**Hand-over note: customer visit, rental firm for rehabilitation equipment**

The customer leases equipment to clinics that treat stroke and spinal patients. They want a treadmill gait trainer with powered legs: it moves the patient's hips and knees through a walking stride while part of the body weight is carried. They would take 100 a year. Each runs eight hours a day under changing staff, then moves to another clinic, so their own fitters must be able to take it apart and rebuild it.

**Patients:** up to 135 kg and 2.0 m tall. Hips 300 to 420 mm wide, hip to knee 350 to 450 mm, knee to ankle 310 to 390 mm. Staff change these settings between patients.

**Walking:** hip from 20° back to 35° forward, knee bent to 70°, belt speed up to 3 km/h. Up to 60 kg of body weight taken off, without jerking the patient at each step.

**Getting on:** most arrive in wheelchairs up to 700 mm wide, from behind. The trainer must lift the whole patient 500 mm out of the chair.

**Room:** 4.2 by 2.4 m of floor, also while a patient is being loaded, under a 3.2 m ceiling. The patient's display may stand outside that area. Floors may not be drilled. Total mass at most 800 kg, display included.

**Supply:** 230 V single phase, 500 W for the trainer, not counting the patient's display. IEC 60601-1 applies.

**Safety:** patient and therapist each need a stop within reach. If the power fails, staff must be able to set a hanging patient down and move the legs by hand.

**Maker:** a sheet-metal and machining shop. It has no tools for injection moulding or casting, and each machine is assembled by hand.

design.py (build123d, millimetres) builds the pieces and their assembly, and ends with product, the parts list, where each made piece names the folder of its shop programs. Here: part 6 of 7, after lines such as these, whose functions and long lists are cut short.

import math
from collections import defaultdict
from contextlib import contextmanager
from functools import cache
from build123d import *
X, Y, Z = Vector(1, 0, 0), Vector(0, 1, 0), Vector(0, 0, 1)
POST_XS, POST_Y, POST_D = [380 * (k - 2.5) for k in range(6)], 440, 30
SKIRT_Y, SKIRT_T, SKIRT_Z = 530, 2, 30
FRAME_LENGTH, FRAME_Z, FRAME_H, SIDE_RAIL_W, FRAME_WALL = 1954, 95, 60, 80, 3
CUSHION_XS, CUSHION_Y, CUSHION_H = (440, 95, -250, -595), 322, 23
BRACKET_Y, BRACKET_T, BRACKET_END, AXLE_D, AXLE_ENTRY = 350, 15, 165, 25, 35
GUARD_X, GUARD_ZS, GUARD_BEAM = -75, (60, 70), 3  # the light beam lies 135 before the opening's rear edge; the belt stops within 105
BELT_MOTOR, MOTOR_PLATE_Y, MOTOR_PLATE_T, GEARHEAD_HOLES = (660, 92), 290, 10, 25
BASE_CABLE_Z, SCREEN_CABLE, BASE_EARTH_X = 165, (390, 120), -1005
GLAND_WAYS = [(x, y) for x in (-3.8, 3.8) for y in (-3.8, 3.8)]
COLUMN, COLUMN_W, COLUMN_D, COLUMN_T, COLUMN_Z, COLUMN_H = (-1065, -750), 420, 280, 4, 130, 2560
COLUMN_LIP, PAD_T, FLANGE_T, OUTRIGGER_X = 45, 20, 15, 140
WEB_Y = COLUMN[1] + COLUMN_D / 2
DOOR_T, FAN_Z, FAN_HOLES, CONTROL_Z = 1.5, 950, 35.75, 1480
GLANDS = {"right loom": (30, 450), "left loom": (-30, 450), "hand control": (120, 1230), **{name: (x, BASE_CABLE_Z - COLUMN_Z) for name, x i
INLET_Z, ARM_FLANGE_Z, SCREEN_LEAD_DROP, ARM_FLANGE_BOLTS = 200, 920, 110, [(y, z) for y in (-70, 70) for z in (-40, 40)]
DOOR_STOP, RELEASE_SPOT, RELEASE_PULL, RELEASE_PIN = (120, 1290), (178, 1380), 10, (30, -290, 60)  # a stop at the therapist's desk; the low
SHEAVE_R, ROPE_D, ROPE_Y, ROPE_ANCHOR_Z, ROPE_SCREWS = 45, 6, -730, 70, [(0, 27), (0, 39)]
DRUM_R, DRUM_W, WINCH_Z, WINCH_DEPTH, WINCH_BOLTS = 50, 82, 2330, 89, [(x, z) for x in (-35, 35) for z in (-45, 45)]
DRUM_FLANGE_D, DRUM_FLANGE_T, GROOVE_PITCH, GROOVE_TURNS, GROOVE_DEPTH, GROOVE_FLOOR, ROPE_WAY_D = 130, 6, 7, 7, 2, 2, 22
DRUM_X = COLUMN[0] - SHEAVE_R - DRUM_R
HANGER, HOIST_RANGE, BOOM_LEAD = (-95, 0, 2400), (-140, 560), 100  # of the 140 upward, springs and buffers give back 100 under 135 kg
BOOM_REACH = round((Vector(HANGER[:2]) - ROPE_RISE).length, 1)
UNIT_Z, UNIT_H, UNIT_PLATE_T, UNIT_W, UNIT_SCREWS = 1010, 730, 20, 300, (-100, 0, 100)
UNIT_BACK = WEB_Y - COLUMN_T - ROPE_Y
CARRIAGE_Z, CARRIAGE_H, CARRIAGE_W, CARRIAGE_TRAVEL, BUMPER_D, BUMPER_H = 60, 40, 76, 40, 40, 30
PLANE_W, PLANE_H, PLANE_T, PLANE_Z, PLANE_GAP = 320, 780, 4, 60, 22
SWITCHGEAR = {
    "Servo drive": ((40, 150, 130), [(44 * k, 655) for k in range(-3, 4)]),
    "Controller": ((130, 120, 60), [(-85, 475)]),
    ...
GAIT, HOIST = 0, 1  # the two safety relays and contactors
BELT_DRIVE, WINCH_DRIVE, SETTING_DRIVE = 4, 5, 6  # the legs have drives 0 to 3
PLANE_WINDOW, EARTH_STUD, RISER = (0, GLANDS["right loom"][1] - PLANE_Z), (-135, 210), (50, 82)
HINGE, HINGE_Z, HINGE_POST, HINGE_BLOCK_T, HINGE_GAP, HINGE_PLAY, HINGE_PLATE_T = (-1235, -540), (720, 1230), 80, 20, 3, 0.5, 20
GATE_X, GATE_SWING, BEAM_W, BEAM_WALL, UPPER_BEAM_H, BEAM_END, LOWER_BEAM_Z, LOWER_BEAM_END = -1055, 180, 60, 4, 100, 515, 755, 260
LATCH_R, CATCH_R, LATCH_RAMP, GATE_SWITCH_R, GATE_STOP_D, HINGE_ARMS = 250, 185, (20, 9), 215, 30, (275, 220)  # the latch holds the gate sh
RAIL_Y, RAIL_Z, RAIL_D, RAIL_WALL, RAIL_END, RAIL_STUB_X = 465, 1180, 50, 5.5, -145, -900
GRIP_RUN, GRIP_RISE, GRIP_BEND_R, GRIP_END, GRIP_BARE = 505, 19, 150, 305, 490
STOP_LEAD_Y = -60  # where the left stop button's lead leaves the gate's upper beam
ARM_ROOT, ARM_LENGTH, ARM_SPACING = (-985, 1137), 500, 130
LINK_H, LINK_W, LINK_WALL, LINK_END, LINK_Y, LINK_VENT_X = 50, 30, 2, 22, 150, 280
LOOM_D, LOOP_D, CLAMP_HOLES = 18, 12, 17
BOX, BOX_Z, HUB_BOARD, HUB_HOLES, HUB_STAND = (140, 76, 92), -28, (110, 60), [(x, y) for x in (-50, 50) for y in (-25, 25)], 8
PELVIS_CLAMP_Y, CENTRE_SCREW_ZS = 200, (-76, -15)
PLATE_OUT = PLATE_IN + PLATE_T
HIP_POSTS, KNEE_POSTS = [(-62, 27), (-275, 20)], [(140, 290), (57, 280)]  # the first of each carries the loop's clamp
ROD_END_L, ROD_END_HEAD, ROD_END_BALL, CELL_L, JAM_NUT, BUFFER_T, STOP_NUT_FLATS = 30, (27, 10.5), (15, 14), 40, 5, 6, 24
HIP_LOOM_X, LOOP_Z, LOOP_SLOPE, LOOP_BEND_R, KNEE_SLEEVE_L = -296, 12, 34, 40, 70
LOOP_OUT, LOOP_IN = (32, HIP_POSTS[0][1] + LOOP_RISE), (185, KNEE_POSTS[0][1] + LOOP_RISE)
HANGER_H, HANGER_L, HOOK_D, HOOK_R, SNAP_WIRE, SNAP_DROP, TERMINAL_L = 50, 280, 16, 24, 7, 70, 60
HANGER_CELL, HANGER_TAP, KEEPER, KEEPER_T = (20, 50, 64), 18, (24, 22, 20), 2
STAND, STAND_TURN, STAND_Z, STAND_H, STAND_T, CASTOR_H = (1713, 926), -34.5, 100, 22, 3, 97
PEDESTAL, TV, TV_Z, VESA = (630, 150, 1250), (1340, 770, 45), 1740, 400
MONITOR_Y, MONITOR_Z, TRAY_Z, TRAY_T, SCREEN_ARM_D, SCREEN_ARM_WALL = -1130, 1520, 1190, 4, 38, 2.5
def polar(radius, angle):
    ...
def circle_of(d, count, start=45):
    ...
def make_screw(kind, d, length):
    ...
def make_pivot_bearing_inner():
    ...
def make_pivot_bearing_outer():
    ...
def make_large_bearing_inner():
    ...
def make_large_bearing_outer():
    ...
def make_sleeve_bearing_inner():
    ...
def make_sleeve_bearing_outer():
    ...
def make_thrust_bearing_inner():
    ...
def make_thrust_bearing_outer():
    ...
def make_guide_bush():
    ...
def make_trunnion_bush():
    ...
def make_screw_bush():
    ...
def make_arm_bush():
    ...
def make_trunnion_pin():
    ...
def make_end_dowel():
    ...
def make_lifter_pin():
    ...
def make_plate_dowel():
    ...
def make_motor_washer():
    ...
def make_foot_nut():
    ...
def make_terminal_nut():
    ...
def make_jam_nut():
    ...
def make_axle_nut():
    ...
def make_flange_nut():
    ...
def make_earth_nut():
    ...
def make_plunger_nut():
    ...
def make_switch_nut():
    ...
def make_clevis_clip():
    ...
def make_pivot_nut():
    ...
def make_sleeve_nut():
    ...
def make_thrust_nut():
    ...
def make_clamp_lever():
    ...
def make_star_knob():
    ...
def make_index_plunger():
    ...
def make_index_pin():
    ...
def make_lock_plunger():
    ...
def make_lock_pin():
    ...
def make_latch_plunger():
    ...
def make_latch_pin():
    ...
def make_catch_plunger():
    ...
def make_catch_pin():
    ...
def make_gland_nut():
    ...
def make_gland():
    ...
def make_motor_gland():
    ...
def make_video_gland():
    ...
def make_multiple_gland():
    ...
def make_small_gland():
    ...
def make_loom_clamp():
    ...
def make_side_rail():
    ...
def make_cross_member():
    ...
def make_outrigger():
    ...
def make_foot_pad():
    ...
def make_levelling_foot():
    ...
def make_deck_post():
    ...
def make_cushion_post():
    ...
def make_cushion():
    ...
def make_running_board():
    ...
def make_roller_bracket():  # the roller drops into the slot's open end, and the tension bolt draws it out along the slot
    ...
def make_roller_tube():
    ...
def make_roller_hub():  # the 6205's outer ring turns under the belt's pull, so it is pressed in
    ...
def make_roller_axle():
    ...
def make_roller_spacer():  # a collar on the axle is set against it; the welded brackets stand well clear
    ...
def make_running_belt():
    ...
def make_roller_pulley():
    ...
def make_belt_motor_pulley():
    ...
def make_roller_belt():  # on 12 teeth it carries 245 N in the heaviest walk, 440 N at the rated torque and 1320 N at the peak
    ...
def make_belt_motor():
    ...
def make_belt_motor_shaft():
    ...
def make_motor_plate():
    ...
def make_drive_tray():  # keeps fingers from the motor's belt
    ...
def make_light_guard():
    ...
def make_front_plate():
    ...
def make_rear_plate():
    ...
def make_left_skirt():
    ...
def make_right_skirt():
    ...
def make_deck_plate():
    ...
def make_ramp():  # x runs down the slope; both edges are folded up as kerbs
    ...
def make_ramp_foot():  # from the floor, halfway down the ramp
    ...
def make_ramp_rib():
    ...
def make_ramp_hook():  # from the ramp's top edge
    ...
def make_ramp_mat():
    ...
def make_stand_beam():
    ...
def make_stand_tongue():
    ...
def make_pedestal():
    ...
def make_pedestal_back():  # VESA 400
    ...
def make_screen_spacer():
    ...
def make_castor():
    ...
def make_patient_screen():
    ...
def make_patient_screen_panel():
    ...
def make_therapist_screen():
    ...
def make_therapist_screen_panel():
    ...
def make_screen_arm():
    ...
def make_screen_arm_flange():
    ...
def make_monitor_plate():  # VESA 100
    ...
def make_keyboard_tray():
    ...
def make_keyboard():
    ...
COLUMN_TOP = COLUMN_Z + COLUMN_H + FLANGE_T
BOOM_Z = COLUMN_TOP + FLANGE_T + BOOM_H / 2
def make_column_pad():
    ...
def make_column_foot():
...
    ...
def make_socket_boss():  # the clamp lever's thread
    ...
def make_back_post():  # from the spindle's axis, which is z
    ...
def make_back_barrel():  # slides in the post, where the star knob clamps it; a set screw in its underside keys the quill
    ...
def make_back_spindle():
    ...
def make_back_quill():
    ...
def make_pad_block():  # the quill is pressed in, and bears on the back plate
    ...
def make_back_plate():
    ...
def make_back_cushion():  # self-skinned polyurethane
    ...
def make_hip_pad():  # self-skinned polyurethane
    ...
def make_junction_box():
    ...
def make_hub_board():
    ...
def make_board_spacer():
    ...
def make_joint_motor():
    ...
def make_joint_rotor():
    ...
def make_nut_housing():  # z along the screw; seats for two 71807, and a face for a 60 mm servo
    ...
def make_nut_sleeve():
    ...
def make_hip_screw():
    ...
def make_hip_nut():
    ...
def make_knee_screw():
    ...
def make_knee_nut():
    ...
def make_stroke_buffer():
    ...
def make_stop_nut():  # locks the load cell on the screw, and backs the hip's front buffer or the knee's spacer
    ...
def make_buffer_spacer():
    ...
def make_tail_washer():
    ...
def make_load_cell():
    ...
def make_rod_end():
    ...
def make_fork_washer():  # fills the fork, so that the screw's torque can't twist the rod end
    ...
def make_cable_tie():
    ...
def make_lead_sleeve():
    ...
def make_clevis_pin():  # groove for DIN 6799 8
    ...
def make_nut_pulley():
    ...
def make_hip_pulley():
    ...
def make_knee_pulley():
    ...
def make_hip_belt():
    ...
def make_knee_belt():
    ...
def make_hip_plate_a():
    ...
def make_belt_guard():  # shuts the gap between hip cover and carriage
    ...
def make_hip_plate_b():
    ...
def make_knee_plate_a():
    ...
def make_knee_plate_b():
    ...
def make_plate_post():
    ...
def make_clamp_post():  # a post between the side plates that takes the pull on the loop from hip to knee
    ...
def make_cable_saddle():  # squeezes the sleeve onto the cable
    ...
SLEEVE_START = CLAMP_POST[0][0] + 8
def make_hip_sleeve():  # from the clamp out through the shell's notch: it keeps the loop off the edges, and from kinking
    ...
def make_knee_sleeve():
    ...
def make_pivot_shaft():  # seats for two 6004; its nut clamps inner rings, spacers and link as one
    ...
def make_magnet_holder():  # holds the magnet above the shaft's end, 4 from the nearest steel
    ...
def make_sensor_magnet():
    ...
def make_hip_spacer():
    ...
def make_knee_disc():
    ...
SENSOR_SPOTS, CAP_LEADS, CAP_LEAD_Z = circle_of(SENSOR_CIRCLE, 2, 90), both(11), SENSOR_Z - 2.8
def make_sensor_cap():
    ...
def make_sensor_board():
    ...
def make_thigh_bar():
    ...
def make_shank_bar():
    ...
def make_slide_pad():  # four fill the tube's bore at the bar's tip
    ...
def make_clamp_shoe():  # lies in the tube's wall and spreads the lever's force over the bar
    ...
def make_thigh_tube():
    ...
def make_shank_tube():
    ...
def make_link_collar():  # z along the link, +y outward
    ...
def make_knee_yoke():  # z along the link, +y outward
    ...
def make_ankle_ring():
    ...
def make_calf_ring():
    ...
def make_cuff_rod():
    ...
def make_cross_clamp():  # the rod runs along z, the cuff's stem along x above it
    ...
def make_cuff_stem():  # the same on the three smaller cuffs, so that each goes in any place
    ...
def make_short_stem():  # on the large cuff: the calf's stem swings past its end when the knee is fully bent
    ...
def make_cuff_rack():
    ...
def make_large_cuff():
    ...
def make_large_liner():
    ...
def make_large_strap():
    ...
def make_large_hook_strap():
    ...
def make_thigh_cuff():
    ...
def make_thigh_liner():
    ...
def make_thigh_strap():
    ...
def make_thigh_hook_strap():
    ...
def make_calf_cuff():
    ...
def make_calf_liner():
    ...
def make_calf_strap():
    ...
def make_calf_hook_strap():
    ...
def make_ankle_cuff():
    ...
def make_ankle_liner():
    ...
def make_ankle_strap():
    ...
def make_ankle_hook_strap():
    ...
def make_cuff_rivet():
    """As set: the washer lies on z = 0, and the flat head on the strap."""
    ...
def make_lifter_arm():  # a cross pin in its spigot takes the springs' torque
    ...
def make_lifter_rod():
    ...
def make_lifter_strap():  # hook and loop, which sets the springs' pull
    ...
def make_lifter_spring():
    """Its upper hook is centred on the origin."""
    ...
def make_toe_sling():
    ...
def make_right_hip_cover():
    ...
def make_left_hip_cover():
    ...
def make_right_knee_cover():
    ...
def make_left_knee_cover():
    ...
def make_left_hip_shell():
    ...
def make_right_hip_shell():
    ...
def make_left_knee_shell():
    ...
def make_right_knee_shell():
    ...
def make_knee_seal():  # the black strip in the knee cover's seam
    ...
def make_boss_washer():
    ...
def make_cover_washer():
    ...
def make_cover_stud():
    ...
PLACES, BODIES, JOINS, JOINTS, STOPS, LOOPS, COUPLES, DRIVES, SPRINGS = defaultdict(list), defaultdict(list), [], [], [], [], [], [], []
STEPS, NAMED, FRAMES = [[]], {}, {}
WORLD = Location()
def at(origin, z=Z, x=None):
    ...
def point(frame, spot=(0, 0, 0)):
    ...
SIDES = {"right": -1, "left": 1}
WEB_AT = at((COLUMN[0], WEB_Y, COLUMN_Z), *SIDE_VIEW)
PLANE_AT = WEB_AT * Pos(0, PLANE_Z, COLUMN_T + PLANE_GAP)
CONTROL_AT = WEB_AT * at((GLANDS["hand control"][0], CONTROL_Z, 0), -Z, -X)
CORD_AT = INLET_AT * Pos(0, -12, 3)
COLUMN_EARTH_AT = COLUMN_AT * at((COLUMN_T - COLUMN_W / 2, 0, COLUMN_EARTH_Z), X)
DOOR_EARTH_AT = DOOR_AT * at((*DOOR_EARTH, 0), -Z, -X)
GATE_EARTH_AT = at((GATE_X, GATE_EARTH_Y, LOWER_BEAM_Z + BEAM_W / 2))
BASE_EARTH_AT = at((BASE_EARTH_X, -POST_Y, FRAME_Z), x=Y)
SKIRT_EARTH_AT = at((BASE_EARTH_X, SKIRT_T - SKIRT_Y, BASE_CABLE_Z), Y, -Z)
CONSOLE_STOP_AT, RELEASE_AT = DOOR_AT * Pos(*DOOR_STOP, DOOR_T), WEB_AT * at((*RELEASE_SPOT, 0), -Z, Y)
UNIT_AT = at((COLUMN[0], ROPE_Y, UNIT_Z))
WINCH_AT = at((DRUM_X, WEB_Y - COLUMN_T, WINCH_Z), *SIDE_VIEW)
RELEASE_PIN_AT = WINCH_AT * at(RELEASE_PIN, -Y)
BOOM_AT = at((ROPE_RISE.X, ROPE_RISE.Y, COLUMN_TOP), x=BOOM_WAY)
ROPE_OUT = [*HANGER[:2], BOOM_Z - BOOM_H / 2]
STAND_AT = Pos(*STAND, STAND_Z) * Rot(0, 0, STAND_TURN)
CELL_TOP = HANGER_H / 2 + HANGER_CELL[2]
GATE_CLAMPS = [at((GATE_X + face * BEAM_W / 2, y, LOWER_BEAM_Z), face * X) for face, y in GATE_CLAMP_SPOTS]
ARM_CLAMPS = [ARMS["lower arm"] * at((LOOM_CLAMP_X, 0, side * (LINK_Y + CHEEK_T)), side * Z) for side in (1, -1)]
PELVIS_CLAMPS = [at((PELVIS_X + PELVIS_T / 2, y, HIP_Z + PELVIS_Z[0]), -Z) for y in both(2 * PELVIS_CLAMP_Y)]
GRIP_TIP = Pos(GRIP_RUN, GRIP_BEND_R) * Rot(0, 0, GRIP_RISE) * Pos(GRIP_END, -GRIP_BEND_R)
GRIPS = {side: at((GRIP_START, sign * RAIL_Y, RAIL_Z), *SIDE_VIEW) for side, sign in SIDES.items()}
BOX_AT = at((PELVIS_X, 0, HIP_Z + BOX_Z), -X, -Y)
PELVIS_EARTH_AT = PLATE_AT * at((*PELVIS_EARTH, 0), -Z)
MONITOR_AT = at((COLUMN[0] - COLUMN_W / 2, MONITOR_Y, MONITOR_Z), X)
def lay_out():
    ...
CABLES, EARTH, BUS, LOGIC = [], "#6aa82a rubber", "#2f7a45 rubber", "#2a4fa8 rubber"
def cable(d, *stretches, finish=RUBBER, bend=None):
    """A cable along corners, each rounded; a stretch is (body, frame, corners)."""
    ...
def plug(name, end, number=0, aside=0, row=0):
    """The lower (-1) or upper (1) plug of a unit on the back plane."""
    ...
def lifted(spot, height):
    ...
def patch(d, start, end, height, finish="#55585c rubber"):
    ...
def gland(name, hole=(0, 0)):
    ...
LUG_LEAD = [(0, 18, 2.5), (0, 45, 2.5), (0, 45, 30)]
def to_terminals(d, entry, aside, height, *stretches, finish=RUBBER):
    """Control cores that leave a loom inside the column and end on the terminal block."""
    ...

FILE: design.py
def wire_cabinet():
    rear, middle = -COLUMN_W / 2, COLUMN_D / 2 - COLUMN_T - PLANE_GAP
    inlet, drives = Vector(rear + 28, INLET_Z - PLANE_Z, middle), range(len(SWITCHGEAR["Servo drive"][1]))
    floor = 16 - COLUMN_Z - INLET_Z
    cable(8, ("base", CORD_AT, [(0, 0, 32), (0, 0, 150), (30, floor, 190), (160, floor, 480)]), bend=80)
    cable(6, ("base", PLANE_AT, [inlet, lifted(plug("Mains filter", 1), middle), plug("Mains filter", 1)]))
    earth = Vector(*EARTH_STUD, PLANE_T + 2.5) + Y * 18
    to_plane, lug = ("base", PLANE_AT, [lifted(earth + Y * 20, 60), earth + Y * 20, earth]), LUG_LEAD
    cable(3, ("base", PLANE_AT, [inlet + Y * 12, (earth.X, inlet.Y + 12, middle)]), to_plane, finish=EARTH)
    cable(3, ("base", COLUMN_EARTH_AT, lug), to_plane, finish=EARTH)
    cable(3, ("base", DOOR_EARTH_AT, [*lug, (0, -220, 60), (-50, -220, 100), (-50, -20, 100), (15, 8, 100)]), to_plane, finish=EARTH)  # long enough to set the door aside
    cable(3, ("gate", GATE_EARTH_AT, [*lug[:2], (-44, 45, 2.5)]), ("gate", GATE_CLAMPS[2], [(-270, 0, 14)]), finish=EARTH)
    patch(6, plug("Mains filter", -1), plug("Transformer", -1), 150)
    patch(6, plug("Transformer", 1), plug("Terminal block", -1, aside=60), 150)
    patch(3, plug("Terminal block", -1, aside=-65), earth + Y * 20, 80, EARTH)
    patch(5, plug("Terminal block", 1, aside=40), plug("Power supply", -1), 160)
    patch(4, plug("Power supply", 1, aside=12), plug("Controller", 1, aside=50), 165)
    patch(4, plug("Power supply", -1, aside=12), plug("Terminal block", 1, aside=30), 180)
    patch(5, plug("Controller", -1), plug("Terminal block", 1), 100)
    for circuit, first in ((GAIT, 0), (HOIST, WINCH_DRIVE)):
        patch(6, plug("Terminal block", 1, aside=60), plug("Contactor", -1, circuit), 150)
        patch(4, plug("Power supply", 1), plug("Safety relay", 1, circuit), 150)
        patch(4, plug("Safety relay", -1, circuit), plug("Contactor", -1, circuit, 12), 140)
        patch(4, plug("Safety relay", -1, circuit), plug("Terminal block", 1, aside=20), 172)
        patch(4, plug("Safety relay", 1, circuit), plug("Servo drive", 1, first, 8), 195)  # stop signal and safe torque off
    patch(4, plug("Safety relay", 1, HOIST), plug("Safety relay", -1, GAIT), 150)
    patch(6, plug("Contactor", 1, GAIT), plug("Link supply", -1), 190)
    patch(6, plug("Link supply", 1), plug("Servo drive", 1, 2), 180)
    patch(6, plug("Contactor", 1, HOIST), plug("Servo drive", 1, WINCH_DRIVE), 180)
    patch(5, plug("Brake resistor", 1), plug("Servo drive", -1, BELT_DRIVE, 8), 180)
    # Bus and 24 V for the drives' logic pass no contactor, and both reach the hoist's drives first.
    patch(5, plug("Controller", 1), plug("Servo drive", 1, SETTING_DRIVE, 10, -5), 205, BUS)
    patch(4, plug("Power supply", 1, aside=20), plug("Servo drive", 1, SETTING_DRIVE, 10, 5), 160, LOGIC)
    for number in drives[1:]:
        for d, row, finish in ((5, -5, BUS), (4, 5, LOGIC)):
            patch(d, plug("Servo drive", 1, number, -10, row), plug("Servo drive", 1, number - 1, 10, row), 150, finish)
        if number != WINCH_DRIVE:  # power and safe torque off don't cross from the gait's drives to the hoist's
            patch(6, plug("Servo drive", 1, number - 1), plug("Servo drive", 1, number), 168)
    terminal = plug("Terminal block", 1, aside=-20)
    slack = COLUMN_D - 70 - COLUMN_T - PLANE_GAP  # it hangs in a loop, long enough to set the door aside
    cable(5, ("base", CONSOLE_STOP_AT, [(0, 0, -26), (0, 0, -70 - DOOR_T)]),
          ("base", PLANE_AT, [(DOOR_STOP[0], 150, slack), (DOOR_STOP[0] - 60, 150, slack), (DOOR_STOP[0] - 60, 350, slack), (terminal.X, 350, slack), lifted(terminal, 120), terminal]))
    fan, supply = Vector(0, FAN_Z - PLANE_Z - 40, COLUMN_D - COLUMN_T - PLANE_GAP - 12), plug("Power supply", 1, aside=-12)
    cable(3, ("base", PLANE_AT, [supply, lifted(supply, fan.Z), fan - Y * 60, fan]))
    video, hole = plug("Controller", 1, aside=-45), Vector(rear, ARM_FLANGE_Z - SCREEN_LEAD_DROP - PLANE_Z, middle)
    cable(7, ("base", PLANE_AT, [video, lifted(video, middle), (rear + 38, video.Y, middle), hole + X * 38, hole - X * 65]),
          ("base", MONITOR_AT, [(70, -500, -65), (70, -140, -65), (70, -140, 0)]))
    cable(3, ("base", MONITOR_AT, [(0, TRAY_Z + 12 - MONITOR_Z, 31), (0, TRAY_Z + 12 - MONITOR_Z, 13), (0, -189, 13)]))


def in_base(entry, lane):
    """From a lane behind the right skirt, out through a gland's hole."""
    x, _, z = point(PLANE_AT, entry)
    return Vector(x, lane - SKIRT_Y, z)


def wire_base():
    start, entry, z = plug("Servo drive", -1, BELT_DRIVE), gland("Motor gland"), BASE_CABLE_Z
    socket, turn = (BELT_MOTOR[0], MOTOR_PLATE_Y - 190, BELT_MOTOR[1] + 47), in_base(entry, 50)
    cable(12, ("base", PLANE_AT, [start, lifted(start, 205), lifted(entry, 205), entry]), ("base", WORLD, [turn, (socket[0], turn.Y, z), (socket[0], -150, socket[2]), socket]), bend=40)
    guard, beside = CUSHION_XS[-1] - GUARD_X + 9, BRACKET_Y + BRACKET_T + 6
    ahead, under = guard + 31, FRAME_Z + 8
    left, right, frame, skirt = [gland("Multiple gland", hole) for hole in GLAND_WAYS]  # each lead has a hole of its own
    turn = in_base(right, 30)
    to_terminals(4, right, 20, 185, ("base", WORLD, [(guard, -beside, z), (ahead, -beside, z), (ahead, -POST_Y, z - 25), (ahead, turn.Y, z - 25), (ahead - 100, turn.Y, turn.Z), turn]))
    turn = in_base(left, 30)
    to_terminals(4, left, 28, 175, ("base", WORLD, [(guard, beside, z), (ahead, beside, z), (ahead + 63, beside, under), (ahead + 63, turn.Y, under), (ahead - 120, turn.Y, turn.Z), turn]))
    turn = in_base(frame, 22)
    to_terminals(3, frame, -50, 165, ("base", BASE_EARTH_AT, LUG_LEAD), ("base", WORLD, [(turn.X, turn.Y, z - 40), turn]), finish=EARTH)
    turn = in_base(skirt, 22)
    to_terminals(3, skirt, -58, 158, ("base", SKIRT_EARTH_AT, [LUG_LEAD[0], (0, 32, 2.5)]), ("base", WORLD, [(turn.X + 22, turn.Y, turn.Z), turn]), finish=EARTH)
    (y, low), video, entry = SCREEN_CABLE, plug("Controller", -1, aside=-45), gland("Video gland")
    floor, back, turn, across = 3.5 - STAND_Z, PEDESTAL[1] / 2, in_base(entry, 66), socket[0] - 22
    cable(7, ("base", PLANE_AT, [video, lifted(video, 215), lifted(entry, 215), entry]),
          ("base", WORLD, [turn, (across, turn.Y, z), (across, y, z + 15), (across, y, low), (800, y, low), (860, y + 40, 3.5), (1200, y + 330, 3.5)]),
          ("base", STAND_AT, [(-150, -260, floor), (60, -200, floor), (0, back, floor), (0, back, 1450), (0, TV[2], 1450)]), bend=40)
    cord = PEDESTAL[0] / 2 - 35
    cable(7, ("base", STAND_AT, [(cord, TV[2], 1450), (cord, 100, 1450), (PEDESTAL[0] / 2 + 15, 100, 1300), (PEDESTAL[0] / 2 + 15, 190, 1150), (cord, 190, 900), (cord, 190, floor), (cord, 700, floor)]))  # the screen's own mains cord


def wire_weight_support():
    riser = lambda z: (*RISER, z)
    start, top = plug("Servo drive", -1, WINCH_DRIVE), UNIT_H + 70
    over = Vector(RISER[0], PLANE_H - 10)
    cable(14, ("base", PLANE_AT, [start, lifted(start, 200), lifted(over, 200)]), ("base", UNIT_AT, [riser(over.Y + PLANE_Z + COLUMN_Z - UNIT_Z), riser(top)]), bend=42)
    patch(7, plug("Servo drive", -1, SETTING_DRIVE), start, 170)
    cores = plug("Terminal block", 1, aside=-60)
    cable(7, ("base", PLANE_AT, [cores, lifted(cores, 210), lifted(over, 210)]), ("base", UNIT_AT, [riser(over.Y + PLANE_Z + COLUMN_Z - UNIT_Z), riser(top)]))
    across = RELEASE_SPOT[0] - DRUM_X + COLUMN[0]
    cable(6, ("release handle", RELEASE_AT, [(0, 0, -28)]), ("base", RELEASE_AT, [(0, 0, -130)]),  # Bowden cable
          ("base", WINCH_AT, [(across, RELEASE_PIN[1] - 150, RELEASE_PIN[2]), (RELEASE_PIN[0], RELEASE_PIN[1] - 150, RELEASE_PIN[2])]), ("brake release", RELEASE_PIN_AT, [(0, 0, 20)]), bend=70)
    cable(7, ("base", UNIT_AT, [riser(top)]), ("base", FRAMES["setting motor"], [(-RISER[0], RISER[1], -110), (0, RISER[1], -110), (0, 39, -100)]))
    cable(7, ("base", UNIT_AT, [riser(top), riser(top + 130)]), ("base", WINCH_AT, [(50, -350, 43), (50, -290, 43)]))
    x, y = GLANDS["hand control"]
    deep = UNIT_BACK + COLUMN_T - RISER[1]
    control, switch, latch = [[(x + a, y + b, -70), (x + a, y + b, deep), (RISER[0], y - 60, deep)] for a, b in (GLAND_WAYS[3], GLAND_WAYS[0], GLAND_WAYS[1])]
    cable(5, ("base", CONTROL_AT, [(0, -70, 12), (0, -130, 12), (-60, -300, 90)]), ("base", WEB_AT, control), bend=30)
    cable(4, ("base", at((*HINGE, 0)), [(GATE_SWITCH_R, 0, HINGE_ENDS[1] + 24), (GATE_SWITCH_R, 0, COLUMN_Z + switch[0][1])]), ("base", WEB_AT, switch))
    cable(4, ("base", at((*HINGE, HINGE_ENDS[1])), [(LATCH_R, -18, 15), (LATCH_R, -38, 15), (LATCH_R, -20, COLUMN_Z + latch[0][1] - HINGE_ENDS[1])]), ("base", WEB_AT, [(*latch[0][:2], -50), *latch[1:]]))

    level, under = BOOM_Z - COLUMN_TOP + SHEAVE_R, CARRIAGE_Z + CARRIAGE_H / 2 - SHEAVE_R
    cable(ROPE_D, ("base", WINCH_AT, [(DRUM_R, 0, WINCH_DEPTH + GROOVE_Z[0] + GROOVE_PITCH)]), ("spring carriage", UNIT_AT, [(-SHEAVE_R, 0, under), (SHEAVE_R, 0, under)]),
          ("base", BOOM_AT, [(0, 0, level), (BOOM_REACH, 0, level)]), ("base", WORLD, [ROPE_OUT]), finish="steel", bend=SHEAVE_R)
    cable(ROPE_D, ("base", WORLD, [ROPE_OUT]), ("hanger", at(HANGER), [(0, 0, CELL_TOP + 18)]), finish="steel")
    floor, drop = FLANGE_T + 22, BOOM_REACH - BOOM_LEAD
    coil = [(drop + x, y, -25 - 2.5 * k) for k, (x, y) in enumerate(circle_of(56, 4, 0) * 8)]  # a coiled lead follows the hanger
    cable(4, ("base", UNIT_AT, [riser(top), riser(top + 500)]), ("base", BOOM_AT, [(BOOM_LEAD, 0, -90), (BOOM_LEAD, 0, floor), (drop, 0, floor), (drop, 0, -10), *coil]),
          ("hanger", at(HANGER), [(-45, 0, HANGER_H / 2 + 8), (-HANGER_CELL[0] / 2, 0, HANGER_H / 2 + 8)]))

def wire_leg(side):
    sign, number = SIDES[side], list(SIDES).index(side)
    entry, carriage, knee = gland(f"{side} loom"), f"{side} carriage", f"{side} lower thigh"
    outward = lambda corners: [(x, y, -sign * z) for x, y, z in corners]
    through = lambda run: [(-run, 0, 14), (run, 0, 14)]
    for drive in (2 * number, 2 * number + 1):
        start = plug("Servo drive", -1, drive)
        cable(9, ("base", PLANE_AT, [start, lifted(start, 190), lifted(entry, 190), lifted(entry, 30)]))
    terminal = plug("Terminal block", 1, aside=-10 - 20 * number)  # 24 V, CAN and earth
    cable(6, ("base", PLANE_AT, [terminal, lifted(terminal, 110), lifted(entry, 110), lifted(entry, 30)]))
    split, (x, y, z) = (HIP_LOOM_X, -100, 0), point(GATE_CLAMPS[number], (-80, 0, 14))
    sag, rise = WEB_Y + 88, sign * (LINK_Y + 60)  # the hanging loop lets the gate swing; the loom then rises past the lower arm's pivot
    cable(LOOM_D, ("base", PLANE_AT, [lifted(entry, 30), entry - Z * (sag - WEB_Y)]), ("base", WORLD, [(x, sag, 330)]),
          ("gate", WORLD, [(x, y, 330), (x, y, z), (x, rise, z), (x, rise, ARM_ROOT[1] - ARM_SPACING)]), ("lower arm", ARM_CLAMPS[number], [(-110, 0, 14), (0, 0, 14)]), bend=56)
    cable(LOOM_D, ("lower arm", ARM_CLAMPS[number], [(0, 0, 14), (50, 0, 14)]), ("pelvis", WORLD, [(-640, sign * PELVIS_CLAMP_Y, 885)]), ("pelvis", PELVIS_CLAMPS[number], through(45)),
          (carriage, FRAMES[carriage], [(HIP_LOOM_X, -178, 0), split]), bend=110)
    cable(6, ("pelvis", BOX_AT, [(-sign * 35, -20, 15), (-sign * 35, -130, 15)]), ("pelvis", PELVIS_CLAMPS[number], [(-35, 0, 14)]))

    inside, clamped = (KNEE_POSTS[0][0] - 14, LOOP_IN[1], LOOP_Z), (HIP_POSTS[0][0] - 30, LOOP_OUT[1], LOOP_Z)
    leaving = [tuple(Vector(*LOOP_OUT, LOOP_Z) + Vector(polar(run, LOOP_SLOPE))) for run in (0, 28, 50)]  # upward, over the shortest thigh's knee cover
    cable(LOOP_D, (carriage, FRAMES[carriage], outward([split, (-292, -80, 21), (-262, -10, 21), (-238, 43, 20), clamped, *leaving[:2]])), bend=LOOP_BEND_R)
    cable(LOOP_D, (carriage, FRAMES[carriage], outward(leaving[1:])), (f"{side} thigh", FRAMES[f"{side} thigh"], outward([(215, 45, LOOP_Z)])),
          (knee, FRAMES[knee], outward([(285, LOOP_IN[1] + 75, LOOP_Z), (255, LOOP_IN[1], LOOP_Z), (KNEE_POSTS[0][0] + SLEEVE_START + KNEE_SLEEVE_L, *inside[1:]), inside])), bend=120)
    hip_motor, knee_motor = FRAMES[f"{side} hip motor"], FRAMES[f"{side} knee motor"]
    cable(7, (carriage, FRAMES[carriage], outward([split, (-292, -80, -21), (-258, 0, -15)])), (f"{side} hip housing", hip_motor, [(0, 35, 30), (0, 35, -36)]))
    cable(7, (knee, FRAMES[knee], outward([inside, (120, 280, LOOP_Z)])), (f"{side} knee housing", knee_motor, [(0, 35, 40), (0, 35, -36)]))

    cap, beside = [[(46, y, CAP_LEAD_Z - 1.7), (32, y, CAP_LEAD_Z), (20, y, CAP_LEAD_Z)] for y in CAP_LEADS]
    level = PLATE_OUT + 4
    over = [(118, 324, 22), (118, 324, level), (132, 250, level)]  # round the knee plate's top edge
    cable(3, (carriage, FRAMES[f"{side} hip earth"], [LUG_LEAD[0], (0, 32, 2.5)]), (carriage, FRAMES[carriage], outward([(-270, -42, level), (-288, -66, 24), split])), finish=EARTH)
    cable(3, (knee, FRAMES[f"{side} knee earth"], [LUG_LEAD[0], (0, 32, 2.5)]), (knee, FRAMES[knee], outward([(132, 165, level), *over[::-1], inside])), finish=EARTH)
    cable(4, (carriage, FRAMES[carriage], outward([split, (-280, -72, 24), (-262, -55, level), (-70, -70, level)])), (carriage, FRAMES[f"{side} hip cap"], cap))
    cable(4, (knee, FRAMES[knee], outward([inside, *over, (130, 150, level), (75, 20, level)])), (knee, FRAMES[f"{side} knee cap"], cap))
    lead = [(-ROD_END_L - 8, 0, 8), (-ROD_END_L - 8, 0, 25)]
    cable(3, (f"{side} hip rod", FRAMES[f"{side} hip rod"], outward(lead)), (carriage, FRAMES[carriage], outward([(-30, -55, 25), (-76, -25, 25), (-76, -25, level), (-60, -70, level)])),
          (carriage, FRAMES[f"{side} hip cap"], beside))
    cable(3, (f"{side} knee rod", FRAMES[f"{side} knee rod"], outward(lead)), (knee, FRAMES[knee], outward([(95, 20, 25), (130, 70, 25), (125, 80, level), (85, 10, level)])),
          (knee, FRAMES[f"{side} knee cap"], beside))


def wire_hub():
    cable(3, ("pelvis", PELVIS_EARTH_AT, [LUG_LEAD[0], (0, 64, 2.5)]), ("pelvis", PELVIS_CLAMPS[0], [(-35, 0, 14)]), finish=EARTH)
    cable(4, ("pelvis", BOX_AT, [(-38, 22, HUB_STAND + 8), (-38, 22, 31), (-35, -40, 31), (-35, -58, 15), (-35, -130, 15)]), ("pelvis", PELVIS_CLAMPS[1], [(-35, 0, 14)]))


def wire_stop_button():
    bend = GRIP_RUN + GRIP_BEND_R * math.tan(math.radians(GRIP_RISE / 2))
    in_grip = lambda side: [(f"{side} grip", GRIPS[side] * GRIP_TIP, [(40, CONTACT_Z, 0), (40, 0, 0)]), (f"{side} grip", GRIPS[side], [(bend, 0, 0)])]
    hole, terminal = Vector(RAIL_STUB_X - COLUMN[0], RAIL_Z - COLUMN_Z - PLANE_Z, 100), plug("Terminal block", 1, aside=-40)
    cable(5, *in_grip("right"),
          ("base", WORLD, [(RAIL_STUB_X, -RAIL_Y, RAIL_Z)]),  # it hangs slack in the column, for the grip's travel
          ("base", PLANE_AT, [hole, (182, hole.Y - 80, hole.Z), (182, 370, hole.Z), (terminal.X, 370, hole.Z), lifted(terminal, hole.Z), terminal]))
    core, entry = plug("Terminal block", 1, aside=-50), gland("left loom")
    cable(5, *in_grip("left"), ("gate", WORLD, [(GATE_X, RAIL_Y, RAIL_Z), (GATE_X, STOP_LEAD_Y, RAIL_Z), (GATE_X, STOP_LEAD_Y, 860)]),
          ("gate", GATE_CLAMPS[2], [(-160, -45, 40), (-160, 70, 40), (-80, 70, 14), (-80, 0, 14)]))  # it hangs in a loop, for the grip's travel, and joins the left loom
    cable(5, ("base", PLANE_AT, [core, lifted(core, 125), lifted(entry, 125), lifted(entry, 30)]))


def wire_up():
    wire_cabinet()
    wire_base()
    wire_weight_support()
    wire_hub()
    wire_stop_button()
    for side in SIDES:
        wire_leg(side)


if __name__ == "__main__":
    lay_out()
    assembly = Compound(children=[
        *[place * make_pivot_bearing_inner() for place in PLACES["Pivot bearing inner"]],  # Pivot bearing inner
        *[place * make_pivot_bearing_outer() for place in PLACES["Pivot bearing outer"]],  # Pivot bearing outer
        *[place * make_large_bearing_inner() for place in PLACES["Large bearing inner"]],  # Large bearing inner
        *[place * make_large_bearing_outer() for place in PLACES["Large bearing outer"]],  # Large bearing outer
        *[place * make_sleeve_bearing_inner() for place in PLACES["Sleeve bearing inner"]],  # Sleeve bearing inner
        *[place * make_sleeve_bearing_outer() for place in PLACES["Sleeve bearing outer"]],  # Sleeve bearing outer
        *[place * make_thrust_bearing_inner() for place in PLACES["Thrust bearing inner"]],  # Thrust bearing inner
        *[place * make_thrust_bearing_outer() for place in PLACES["Thrust bearing outer"]],  # Thrust bearing outer
        *[place * make_guide_bush() for place in PLACES["Guide bush"]],  # Guide bush
        *[place * make_trunnion_bush() for place in PLACES["Trunnion bush"]],  # Trunnion bush
        *[place * make_screw_bush() for place in PLACES["Screw bush"]],  # Screw bush
        *[place * make_arm_bush() for place in PLACES["Arm bush"]],  # Arm bush
        *[place * make_trunnion_pin() for place in PLACES["Trunnion pin"]],  # Trunnion pin
        *[place * make_end_dowel() for place in PLACES["End dowel"]],  # End dowel
        *[place * make_lifter_pin() for place in PLACES["Lifter pin"]],  # Lifter pin
        *[place * make_plate_dowel() for place in PLACES["Plate dowel"]],  # Plate dowel
        *[place * make_motor_washer() for place in PLACES["Motor washer"]],  # Motor washer
        *[place * make_foot_nut() for place in PLACES["Foot nut"]],  # Foot nut
        *[place * make_terminal_nut() for place in PLACES["Terminal nut"]],  # Terminal nut
        *[place * make_jam_nut() for place in PLACES["Jam nut"]],  # Jam nut
        *[place * make_axle_nut() for place in PLACES["Axle nut"]],  # Axle nut
        *[place * make_flange_nut() for place in PLACES["Flange nut"]],  # Flange nut
        *[place * make_earth_nut() for place in PLACES["Earth nut"]],  # Earth nut
        *[place * make_plunger_nut() for place in PLACES["Plunger nut"]],  # Plunger nut
        *[place * make_switch_nut() for place in PLACES["Switch nut"]],  # Switch nut
        *[place * make_clevis_clip() for place in PLACES["Clevis clip"]],  # Clevis clip
        *[place * make_pivot_nut() for place in PLACES["Pivot nut"]],  # Pivot nut
        *[place * make_sleeve_nut() for place in PLACES["Sleeve nut"]],  # Sleeve nut
        *[place * make_thrust_nut() for place in PLACES["Thrust nut"]],  # Thrust nut
        *[place * make_clamp_lever() for place in PLACES["Clamp lever"]],  # Clamp lever
        *[place * make_star_knob() for place in PLACES["Star knob"]],  # Star knob
        *[place * make_index_plunger() for place in PLACES["Index plunger"]],  # Index plunger
        *[place * make_index_pin() for place in PLACES["Index pin"]],  # Index pin
        *[place * make_lock_plunger() for place in PLACES["Lock plunger"]],  # Lock plunger
        *[place * make_lock_pin() for place in PLACES["Lock pin"]],  # Lock pin
        *[place * make_latch_plunger() for place in PLACES["Latch plunger"]],  # Latch plunger
        *[place * make_latch_pin() for place in PLACES["Latch pin"]],  # Latch pin
        *[place * make_catch_plunger() for place in PLACES["Catch plunger"]],  # Catch plunger
        *[place * make_catch_pin() for place in PLACES["Catch pin"]],  # Catch pin
        *[place * make_gland_nut() for place in PLACES["Gland nut"]],  # Gland nut
        *[place * make_gland() for place in PLACES["Gland"]],  # Gland
        *[place * make_motor_gland() for place in PLACES["Motor gland"]],  # Motor gland
        *[place * make_video_gland() for place in PLACES["Video gland"]],  # Video gland
        *[place * make_multiple_gland() for place in PLACES["Multiple gland"]],  # Multiple gland
        *[place * make_small_gland() for place in PLACES["Small gland"]],  # Small gland
        *[place * make_loom_clamp() for place in PLACES["Loom clamp"]],  # Loom clamp
        *[place * make_side_rail() for place in PLACES["Side rail"]],  # Side rail
        *[place * make_cross_member() for place in PLACES["Cross member"]],  # Cross member
        *[place * make_outrigger() for place in PLACES["Outrigger"]],  # Outrigger
        *[place * make_foot_pad() for place in PLACES["Foot pad"]],  # Foot pad
        *[place * make_levelling_foot() for place in PLACES["Levelling foot"]],  # Levelling foot
        *[place * make_deck_post() for place in PLACES["Deck post"]],  # Deck post
        *[place * make_cushion_post() for place in PLACES["Cushion post"]],  # Cushion post
        *[place * make_cushion() for place in PLACES["Cushion"]],  # Cushion
        *[place * make_running_board() for place in PLACES["Running board"]],  # Running board
        *[place * make_roller_bracket() for place in PLACES["Roller bracket"]],  # Roller bracket
        *[place * make_roller_tube() for place in PLACES["Roller tube"]],  # Roller tube
        *[place * make_roller_hub() for place in PLACES["Roller hub"]],  # Roller hub
        *[place * make_roller_axle() for place in PLACES["Roller axle"]],  # Roller axle
        *[place * make_roller_spacer() for place in PLACES["Roller spacer"]],  # Roller spacer
        *[place * make_running_belt() for place in PLACES["Running belt"]],  # Running belt
        *[place * make_roller_pulley() for place in PLACES["Roller pulley"]],  # Roller pulley
        *[place * make_belt_motor_pulley() for place in PLACES["Belt motor pulley"]],  # Belt motor pulley
        *[place * make_roller_belt() for place in PLACES["Roller belt"]],  # Roller belt
        *[place * make_belt_motor() for place in PLACES["Belt motor"]],  # Belt motor
        *[place * make_belt_motor_shaft() for place in PLACES["Belt motor shaft"]],  # Belt motor shaft
        *[place * make_motor_plate() for place in PLACES["Motor plate"]],  # Motor plate
        *[place * make_drive_tray() for place in PLACES["Drive tray"]],  # Drive tray
        *[place * make_light_guard() for place in PLACES["Light guard"]],  # Light guard
        *[place * make_front_plate() for place in PLACES["Front plate"]],  # Front plate
        *[place * make_rear_plate() for place in PLACES["Rear plate"]],  # Rear plate
        *[place * make_left_skirt() for place in PLACES["Left skirt"]],  # Left skirt
        *[place * make_right_skirt() for place in PLACES["Right skirt"]],  # Right skirt
        *[place * make_deck_plate() for place in PLACES["Deck plate"]],  # Deck plate
        *[place * make_ramp() for place in PLACES["Ramp"]],  # Ramp
        *[place * make_ramp_foot() for place in PLACES["Ramp foot"]],  # Ramp foot
        *[place * make_ramp_rib() for place in PLACES["Ramp rib"]],  # Ramp rib
        *[place * make_ramp_hook() for place in PLACES["Ramp hook"]],  # Ramp hook
        *[place * make_ramp_mat() for place in PLACES["Ramp mat"]],  # Ramp mat
        *[place * make_stand_beam() for place in PLACES["Stand beam"]],  # Stand beam
        *[place * make_stand_tongue() for place in PLACES["Stand tongue"]],  # Stand tongue
        *[place * make_pedestal() for place in PLACES["Pedestal"]],  # Pedestal
        *[place * make_pedestal_back() for place in PLACES["Pedestal back"]],  # Pedestal back
        *[place * make_screen_spacer() for place in PLACES["Screen spacer"]],  # Screen spacer
        *[place * make_castor() for place in PLACES["Castor"]],  # Castor
        *[place * make_patient_screen() for place in PLACES["Patient screen"]],  # Patient screen
        *[place * make_patient_screen_panel() for place in PLACES["Patient screen panel"]],  # Patient screen panel
        *[place * make_therapist_screen() for place in PLACES["Therapist screen"]],  # Therapist screen
        *[place * make_therapist_screen_panel() for place in PLACES["Therapist screen panel"]],  # Therapist screen panel
        *[place * make_screen_arm() for place in PLACES["Screen arm"]],  # Screen arm
        *[place * make_screen_arm_flange() for place in PLACES["Screen arm flange"]],  # Screen arm flange
        *[place * make_monitor_plate() for place in PLACES["Monitor plate"]],  # Monitor plate
        *[place * make_keyboard_tray() for place in PLACES["Keyboard tray"]],  # Keyboard tray
        *[place * make_keyboard() for place in PLACES["Keyboard"]],  # Keyboard
        *[place * make_column_pad() for place in PLACES["Column pad"]],  # Column pad
        *[place * make_column_foot() for place in PLACES["Column foot"]],  # Column foot
        *[place * make_column_head() for place in PLACES["Column head"]],  # Column head
        *[place * make_column() for place in PLACES["Column"]],  # Column
        *[place * make_column_fairing() for place in PLACES["Column fairing"]],  # Column fairing
        *[place * make_column_door() for place in PLACES["Column door"]],  # Column door
        *[place * make_fan() for place in PLACES["Fan"]],  # Fan
        *[place * make_mains_inlet() for place in PLACES["Mains inlet"]],  # Mains inlet
        *[place * make_cord_plug() for place in PLACES["Cord plug"]],  # Cord plug
        *[place * make_plane_post() for place in PLACES["Plane post"]],  # Plane post
        *[place * make_back_plane() for place in PLACES["Back plane"]],  # Back plane
        *[place * make_servo_drive() for place in PLACES["Servo drive"]],  # Servo drive
        *[place * make_controller() for place in PLACES["Controller"]],  # Controller
        *[place * make_power_supply() for place in PLACES["Power supply"]],  # Power supply
        *[place * make_safety_relay() for place in PLACES["Safety relay"]],  # Safety relay
        *[place * make_contactor() for place in PLACES["Contactor"]],  # Contactor
        *[place * make_link_supply() for place in PLACES["Link supply"]],  # Link supply
        *[place * make_terminal_block() for place in PLACES["Terminal block"]],  # Terminal block
        *[place * make_brake_resistor() for place in PLACES["Brake resistor"]],  # Brake resistor
        *[place * make_transformer() for place in PLACES["Transformer"]],  # Transformer
        *[place * make_mains_filter() for place in PLACES["Mains filter"]],  # Mains filter
        *[place * make_earth_lug() for place in PLACES["Earth lug"]],  # Earth lug
        *[place * make_grommet() for place in PLACES["Grommet"]],  # Grommet
        *[place * make_hand_control() for place in PLACES["Hand control"]],  # Hand control
        *[place * make_console_stop() for place in PLACES["Console stop"]],  # Console stop
        *[place * make_console_button() for place in PLACES["Console button"]],  # Console button
        *[place * make_panel_nut() for place in PLACES["Panel nut"]],  # Panel nut
        *[place * make_release_sleeve() for place in PLACES["Release sleeve"]],  # Release sleeve
        *[place * make_release_handle() for place in PLACES["Release handle"]],  # Release handle
        *[place * make_holding_magnet() for place in PLACES["Holding magnet"]],  # Holding magnet
        *[place * make_unit_foot() for place in PLACES["Unit foot"]],  # Unit foot
        *[place * make_unit_head() for place in PLACES["Unit head"]],  # Unit head
        *[place * make_spring_guide() for place in PLACES["Spring guide"]],  # Spring guide
        *[place * make_carriage_stop() for place in PLACES["Carriage stop"]],  # Carriage stop
        *[place * make_stop_washer() for place in PLACES["Stop washer"]],  # Stop washer
        *[place * make_carriage_buffer() for place in PLACES["Carriage buffer"]],  # Carriage buffer
        *[place * make_spring_carriage() for place in PLACES["Spring carriage"]],  # Spring carriage
        *[place * make_setting_plate() for place in PLACES["Setting plate"]],  # Setting plate
        *[place * make_support_spring() for place in PLACES["Support spring"]],  # Support spring
        *[place * make_setting_screw() for place in PLACES["Setting screw"]],  # Setting screw
        *[place * make_setting_nut() for place in PLACES["Setting nut"]],  # Setting nut
        *[place * make_thrust_housing() for place in PLACES["Thrust housing"]],  # Thrust housing
        *[place * make_coupling() for place in PLACES["Coupling"]],  # Coupling
        *[place * make_setting_motor() for place in PLACES["Setting motor"]],  # Setting motor
        *[place * make_setting_rotor() for place in PLACES["Setting rotor"]],  # Setting rotor
        *[place * make_sheave() for place in PLACES["Sheave"]],  # Sheave
        *[place * make_sheave_hub() for place in PLACES["Sheave hub"]],  # Sheave hub
        *[place * make_winch() for place in PLACES["Winch"]],  # Winch
        *[place * make_winch_shaft() for place in PLACES["Winch shaft"]],  # Winch shaft
        *[place * make_winch_release() for place in PLACES["Winch release"]],  # Winch release
        *[place * make_drum() for place in PLACES["Drum"]],  # Drum
        *[place * make_boom_flange() for place in PLACES["Boom flange"]],  # Boom flange
        *[place * make_boom() for place in PLACES["Boom"]],  # Boom
        *[place * make_fairlead() for place in PLACES["Fairlead"]],  # Fairlead
        *[place * make_boom_plug() for place in PLACES["Boom plug"]],  # Boom plug
        *[place * make_beam_plug() for place in PLACES["Beam plug"]],  # Beam plug
        *[place * make_square_plug() for place in PLACES["Square plug"]],  # Square plug
        *[place * make_hanger_plug() for place in PLACES["Hanger plug"]],  # Hanger plug
        *[place * make_hanger_bar() for place in PLACES["Hanger bar"]],  # Hanger bar
        *[place * make_hanger_boss() for place in PLACES["Hanger boss"]],  # Hanger boss
        *[place * make_hanger_arm() for place in PLACES["Hanger arm"]],  # Hanger arm
        *[place * make_hook_keeper() for place in PLACES["Hook keeper"]],  # Hook keeper
        *[place * make_hanger_cell() for place in PLACES["Hanger cell"]],  # Hanger cell
        *[place * make_snap_hook() for place in PLACES["Snap hook"]],  # Snap hook
        *[place * make_rope_terminal() for place in PLACES["Rope terminal"]],  # Rope terminal
        *[place * make_suspension_strap() for place in PLACES["Suspension strap"]],  # Suspension strap
        *[place * make_strap_adjuster() for place in PLACES["Strap adjuster"]],  # Strap adjuster
        *[place * make_vest() for place in PLACES["Vest"]],  # Vest
        *[place * make_buckle() for place in PLACES["Buckle"]],  # Buckle
        *[place * make_buckle_webbing() for place in PLACES["Buckle webbing"]],  # Buckle webbing
        *[place * make_buckle_tab() for place in PLACES["Buckle tab"]],  # Buckle tab
        *[place * make_groin_buckle() for place in PLACES["Groin buckle"]],  # Groin buckle
        *[place * make_groin_strap() for place in PLACES["Groin strap"]],  # Groin strap
        *[place * make_buckle_socket() for place in PLACES["Buckle socket"]],  # Buckle socket
        *[place * make_buckle_tongue() for place in PLACES["Buckle tongue"]],  # Buckle tongue
        *[place * make_pelvis_strap() for place in PLACES["Pelvis strap"]],  # Pelvis strap
        *[place * make_strap_anchor() for place in PLACES["Strap anchor"]],  # Strap anchor
        *[place * make_anchor_bush() for place in PLACES["Anchor bush"]],  # Anchor bush
        *[place * make_anchor_washer() for place in PLACES["Anchor washer"]],  # Anchor washer
        *[place * make_upper_hinge_plate() for place in PLACES["Upper hinge plate"]],  # Upper hinge plate
        *[place * make_lower_hinge_plate() for place in PLACES["Lower hinge plate"]],  # Lower hinge plate
        *[place * make_rail_stub() for place in PLACES["Rail stub"]],  # Rail stub
        *[place * make_gate_stop() for place in PLACES["Gate stop"]],  # Gate stop
        *[place * make_hinge_post() for place in PLACES["Hinge post"]],  # Hinge post
        *[place * make_hinge_block() for place in PLACES["Hinge block"]],  # Hinge block
        *[place * make_hinge_washer() for place in PLACES["Hinge washer"]],  # Hinge washer
        *[place * make_hinge_shim() for place in PLACES["Hinge shim"]],  # Hinge shim
        *[place * make_hinge_sleeve() for place in PLACES["Hinge sleeve"]],  # Hinge sleeve
        *[place * make_hinge_pin() for place in PLACES["Hinge pin"]],  # Hinge pin
        *[place * make_pin_cap() for place in PLACES["Pin cap"]],  # Pin cap
        *[place * make_upper_hinge_arm() for place in PLACES["Upper hinge arm"]],  # Upper hinge arm
        *[place * make_lower_hinge_arm() for place in PLACES["Lower hinge arm"]],  # Lower hinge arm
        *[place * make_upper_beam() for place in PLACES["Upper beam"]],  # Upper beam
        *[place * make_lower_beam() for place in PLACES["Lower beam"]],  # Lower beam
        *[place * make_strike() for place in PLACES["Strike"]],  # Strike
        *[place * make_gate_switch() for place in PLACES["Gate switch"]],  # Gate switch
        *[place * make_gate_cheek() for place in PLACES["Gate cheek"]],  # Gate cheek
        *[place * make_stop_rod() for place in PLACES["Stop rod"]],  # Stop rod
        *[place * make_right_handrail() for place in PLACES["Right handrail"]],  # Right handrail
        *[place * make_rail_sleeve() for place in PLACES["Rail sleeve"]],  # Rail sleeve
        *[place * make_left_handrail() for place in PLACES["Left handrail"]],  # Left handrail
        *[place * make_rail_collar() for place in PLACES["Rail collar"]],  # Rail collar
        *[place * make_grip_tube() for place in PLACES["Grip tube"]],  # Grip tube
        *[place * make_grip() for place in PLACES["Grip"]],  # Grip
        *[place * make_rail_adapter() for place in PLACES["Rail adapter"]],  # Rail adapter
        *[place * make_arm_plug() for place in PLACES["Arm plug"]],  # Arm plug
        *[place * make_rail_plug() for place in PLACES["Rail plug"]],  # Rail plug
        *[place * make_stop_box() for place in PLACES["Stop box"]],  # Stop box
        *[place * make_stop_button() for place in PLACES["Stop button"]],  # Stop button
        *[place * make_arm_link() for place in PLACES["Arm link"]],  # Arm link
        *[place * make_arm_boss() for place in PLACES["Arm boss"]],  # Arm boss
        *[place * make_arm_tie() for place in PLACES["Arm tie"]],  # Arm tie
        *[place * make_spring_lug() for place in PLACES["Spring lug"]],  # Spring lug
        *[place * make_arm_pin() for place in PLACES["Arm pin"]],  # Arm pin
        *[place * make_gas_spring_tube() for place in PLACES["Gas spring tube"]],  # Gas spring tube
        *[place * make_gas_spring_rod() for place in PLACES["Gas spring rod"]],  # Gas spring rod
        *[place * make_shoulder_screw() for place in PLACES["Shoulder screw"]],  # Shoulder screw
        *[place * make_pelvis_plate() for place in PLACES["Pelvis plate"]],  # Pelvis plate
        *[place * make_pelvis_lug() for place in PLACES["Pelvis lug"]],  # Pelvis lug
        *[place * make_pelvis_end() for place in PLACES["Pelvis end"]],  # Pelvis end
        *[place * make_width_shaft() for place in PLACES["Width shaft"]],  # Width shaft
        *[place * make_bridge_spacer() for place in PLACES["Bridge spacer"]],  # Bridge spacer
        *[place * make_bridge() for place in PLACES["Bridge"]],  # Bridge
        *[place * make_width_screw() for place in PLACES["Width screw"]],  # Width screw
        *[place * make_width_washer() for place in PLACES["Width washer"]],  # Width washer
        *[place * make_width_collar() for place in PLACES["Width collar"]],  # Width collar
        *[place * make_width_nut() for place in PLACES["Width nut"]],  # Width nut
        *[place * make_shaft_collar() for place in PLACES["Shaft collar"]],  # Shaft collar
        *[place * make_width_wheel() for place in PLACES["Width wheel"]],  # Width wheel
        *[place * make_back_wheel() for place in PLACES["Back wheel"]],  # Back wheel
        *[place * make_hip_carriage() for place in PLACES["Hip carriage"]],  # Hip carriage
        *[place * make_centre_block() for place in PLACES["Centre block"]],  # Centre block
        *[place * make_back_socket() for place in PLACES["Back socket"]],  # Back socket
        *[place * make_socket_boss() for place in PLACES["Socket boss"]],  # Socket boss
        *[place * make_back_post() for place in PLACES["Back post"]],  # Back post
        *[place * make_back_barrel() for place in PLACES["Back barrel"]],  # Back barrel
        *[place * make_back_spindle() for place in PLACES["Back spindle"]],  # Back spindle
        *[place * make_back_quill() for place in PLACES["Back quill"]],  # Back quill
        *[place * make_pad_block() for place in PLACES["Pad block"]],  # Pad block
        *[place * make_back_plate() for place in PLACES["Back plate"]],  # Back plate
        *[place * make_back_cushion() for place in PLACES["Back cushion"]],  # Back cushion
        *[place * make_hip_pad() for place in PLACES["Hip pad"]],  # Hip pad
        *[place * make_junction_box() for place in PLACES["Junction box"]],  # Junction box
        *[place * make_hub_board() for place in PLACES["Hub board"]],  # Hub board
        *[place * make_board_spacer() for place in PLACES["Board spacer"]],  # Board spacer
        *[place * make_joint_motor() for place in PLACES["Joint motor"]],  # Joint motor
        *[place * make_joint_rotor() for place in PLACES["Joint rotor"]],  # Joint rotor
        *[place * make_nut_housing() for place in PLACES["Nut housing"]],  # Nut housing
        *[place * make_nut_sleeve() for place in PLACES["Nut sleeve"]],  # Nut sleeve
        *[place * make_hip_screw() for place in PLACES["Hip screw"]],  # Hip screw
        *[place * make_hip_nut() for place in PLACES["Hip nut"]],  # Hip nut
        *[place * make_knee_screw() for place in PLACES["Knee screw"]],  # Knee screw
        *[place * make_knee_nut() for place in PLACES["Knee nut"]],  # Knee nut
        *[place * make_stroke_buffer() for place in PLACES["Stroke buffer"]],  # Stroke buffer
        *[place * make_stop_nut() for place in PLACES["Stop nut"]],  # Stop nut
        *[place * make_buffer_spacer() for place in PLACES["Buffer spacer"]],  # Buffer spacer
        *[place * make_tail_washer() for place in PLACES["Tail washer"]],  # Tail washer
        *[place * make_load_cell() for place in PLACES["Load cell"]],  # Load cell
        *[place * make_rod_end() for place in PLACES["Rod end"]],  # Rod end
        *[place * make_fork_washer() for place in PLACES["Fork washer"]],  # Fork washer
        *[place * make_cable_tie() for place in PLACES["Cable tie"]],  # Cable tie
        *[place * make_lead_sleeve() for place in PLACES["Lead sleeve"]],  # Lead sleeve
        *[place * make_clevis_pin() for place in PLACES["Clevis pin"]],  # Clevis pin
        *[place * make_nut_pulley() for place in PLACES["Nut pulley"]],  # Nut pulley

        *[place * make_hip_pulley() for place in PLACES["Hip pulley"]],  # Hip pulley
        *[place * make_knee_pulley() for place in PLACES["Knee pulley"]],  # Knee pulley
        *[place * make_hip_belt() for place in PLACES["Hip belt"]],  # Hip belt
        *[place * make_knee_belt() for place in PLACES["Knee belt"]],  # Knee belt
        *[place * make_hip_plate_a() for place in PLACES["Hip plate a"]],  # Hip plate a
        *[place * make_belt_guard() for place in PLACES["Belt guard"]],  # Belt guard
        *[place * make_hip_plate_b() for place in PLACES["Hip plate b"]],  # Hip plate b
        *[place * make_knee_plate_a() for place in PLACES["Knee plate a"]],  # Knee plate a
        *[place * make_knee_plate_b() for place in PLACES["Knee plate b"]],  # Knee plate b
        *[place * make_plate_post() for place in PLACES["Plate post"]],  # Plate post
        *[place * make_clamp_post() for place in PLACES["Clamp post"]],  # Clamp post
        *[place * make_cable_saddle() for place in PLACES["Cable saddle"]],  # Cable saddle
        *[place * make_hip_sleeve() for place in PLACES["Hip sleeve"]],  # Hip sleeve
        *[place * make_knee_sleeve() for place in PLACES["Knee sleeve"]],  # Knee sleeve
        *[place * make_pivot_shaft() for place in PLACES["Pivot shaft"]],  # Pivot shaft
        *[place * make_magnet_holder() for place in PLACES["Magnet holder"]],  # Magnet holder
        *[place * make_sensor_magnet() for place in PLACES["Sensor magnet"]],  # Sensor magnet
        *[place * make_hip_spacer() for place in PLACES["Hip spacer"]],  # Hip spacer
        *[place * make_knee_disc() for place in PLACES["Knee disc"]],  # Knee disc
        *[place * make_sensor_cap() for place in PLACES["Sensor cap"]],  # Sensor cap
        *[place * make_sensor_board() for place in PLACES["Sensor board"]],  # Sensor board
        *[place * make_thigh_bar() for place in PLACES["Thigh bar"]],  # Thigh bar
        *[place * make_shank_bar() for place in PLACES["Shank bar"]],  # Shank bar
        *[place * make_slide_pad() for place in PLACES["Slide pad"]],  # Slide pad
        *[place * make_clamp_shoe() for place in PLACES["Clamp shoe"]],  # Clamp shoe
        *[place * make_thigh_tube() for place in PLACES["Thigh tube"]],  # Thigh tube
        *[place * make_shank_tube() for place in PLACES["Shank tube"]],  # Shank tube
        *[place * make_link_collar() for place in PLACES["Link collar"]],  # Link collar
        *[place * make_knee_yoke() for place in PLACES["Knee yoke"]],  # Knee yoke
        *[place * make_ankle_ring() for place in PLACES["Ankle ring"]],  # Ankle ring
        *[place * make_calf_ring() for place in PLACES["Calf ring"]],  # Calf ring
        *[place * make_cuff_rod() for place in PLACES["Cuff rod"]],  # Cuff rod
        *[place * make_cross_clamp() for place in PLACES["Cross clamp"]],  # Cross clamp
        *[place * make_cuff_stem() for place in PLACES["Cuff stem"]],  # Cuff stem
        *[place * make_short_stem() for place in PLACES["Short stem"]],  # Short stem
        *[place * make_cuff_rack() for place in PLACES["Cuff rack"]],  # Cuff rack
        *[place * make_large_cuff() for place in PLACES["Large cuff"]],  # Large cuff
        *[place * make_large_liner() for place in PLACES["Large liner"]],  # Large liner
        *[place * make_large_strap() for place in PLACES["Large strap"]],  # Large strap
        *[place * make_large_hook_strap() for place in PLACES["Large hook strap"]],  # Large hook strap
        *[place * make_thigh_cuff() for place in PLACES["Thigh cuff"]],  # Thigh cuff
        *[place * make_thigh_liner() for place in PLACES["Thigh liner"]],  # Thigh liner
        *[place * make_thigh_strap() for place in PLACES["Thigh strap"]],  # Thigh strap
        *[place * make_thigh_hook_strap() for place in PLACES["Thigh hook strap"]],  # Thigh hook strap
        *[place * make_calf_cuff() for place in PLACES["Calf cuff"]],  # Calf cuff
        *[place * make_calf_liner() for place in PLACES["Calf liner"]],  # Calf liner
        *[place * make_calf_strap() for place in PLACES["Calf strap"]],  # Calf strap
        *[place * make_calf_hook_strap() for place in PLACES["Calf hook strap"]],  # Calf hook strap
        *[place * make_ankle_cuff() for place in PLACES["Ankle cuff"]],  # Ankle cuff
        *[place * make_ankle_liner() for place in PLACES["Ankle liner"]],  # Ankle liner
        *[place * make_ankle_strap() for place in PLACES["Ankle strap"]],  # Ankle strap
        *[place * make_ankle_hook_strap() for place in PLACES["Ankle hook strap"]],  # Ankle hook strap
        *[place * make_cuff_rivet() for place in PLACES["Cuff rivet"]],  # Cuff rivet
        *[place * make_lifter_arm() for place in PLACES["Lifter arm"]],  # Lifter arm
        *[place * make_lifter_rod() for place in PLACES["Lifter rod"]],  # Lifter rod
        *[place * make_lifter_strap() for place in PLACES["Lifter strap"]],  # Lifter strap
        *[place * make_lifter_spring() for place in PLACES["Lifter spring"]],  # Lifter spring
        *[place * make_toe_sling() for place in PLACES["Toe sling"]],  # Toe sling
        *[place * make_right_hip_cover() for place in PLACES["Right hip cover"]],  # Right hip cover
        *[place * make_left_hip_cover() for place in PLACES["Left hip cover"]],  # Left hip cover
        *[place * make_right_knee_cover() for place in PLACES["Right knee cover"]],  # Right knee cover
        *[place * make_left_knee_cover() for place in PLACES["Left knee cover"]],  # Left knee cover
        *[place * make_left_hip_shell() for place in PLACES["Left hip shell"]],  # Left hip shell
        *[place * make_right_hip_shell() for place in PLACES["Right hip shell"]],  # Right hip shell
        *[place * make_left_knee_shell() for place in PLACES["Left knee shell"]],  # Left knee shell
        *[place * make_right_knee_shell() for place in PLACES["Right knee shell"]],  # Right knee shell
        *[place * make_knee_seal() for place in PLACES["Knee seal"]],  # Knee seal
        *[place * make_boss_washer() for place in PLACES["Boss washer"]],  # Boss washer
        *[place * make_cover_washer() for place in PLACES["Cover washer"]],  # Cover washer
        *[place * make_cover_stud() for place in PLACES["Cover stud"]],  # Cover stud
        *[place * make_screw("Button screw", 4, 8) for place in PLACES["Button screw M4x8"]],  # Button screw M4x8
        *[place * make_screw("Cap screw", 4, 20) for place in PLACES["Cap screw M4x20"]],  # Cap screw M4x20
        *[place * make_screw("Cap screw", 6, 20) for place in PLACES["Cap screw M6x20"]],  # Cap screw M6x20
        *[place * make_screw("Set screw", 4, 5) for place in PLACES["Set screw M4x5"]],  # Set screw M4x5
        *[place * make_screw("Set screw", 6, 8) for place in PLACES["Set screw M6x8"]],  # Set screw M6x8
        *[place * make_screw("Cap screw", 4, 25) for place in PLACES["Cap screw M4x25"]],  # Cap screw M4x25
        *[place * make_screw("Cap screw", 8, 55) for place in PLACES["Cap screw M8x55"]],  # Cap screw M8x55
        *[place * make_screw("Sunk screw", 8, 30) for place in PLACES["Sunk screw M8x30"]],  # Sunk screw M8x30
        *[place * make_screw("Button screw", 4, 10) for place in PLACES["Button screw M4x10"]],  # Button screw M4x10
        *[place * make_screw("Sunk screw", 10, 30) for place in PLACES["Sunk screw M10x30"]],  # Sunk screw M10x30
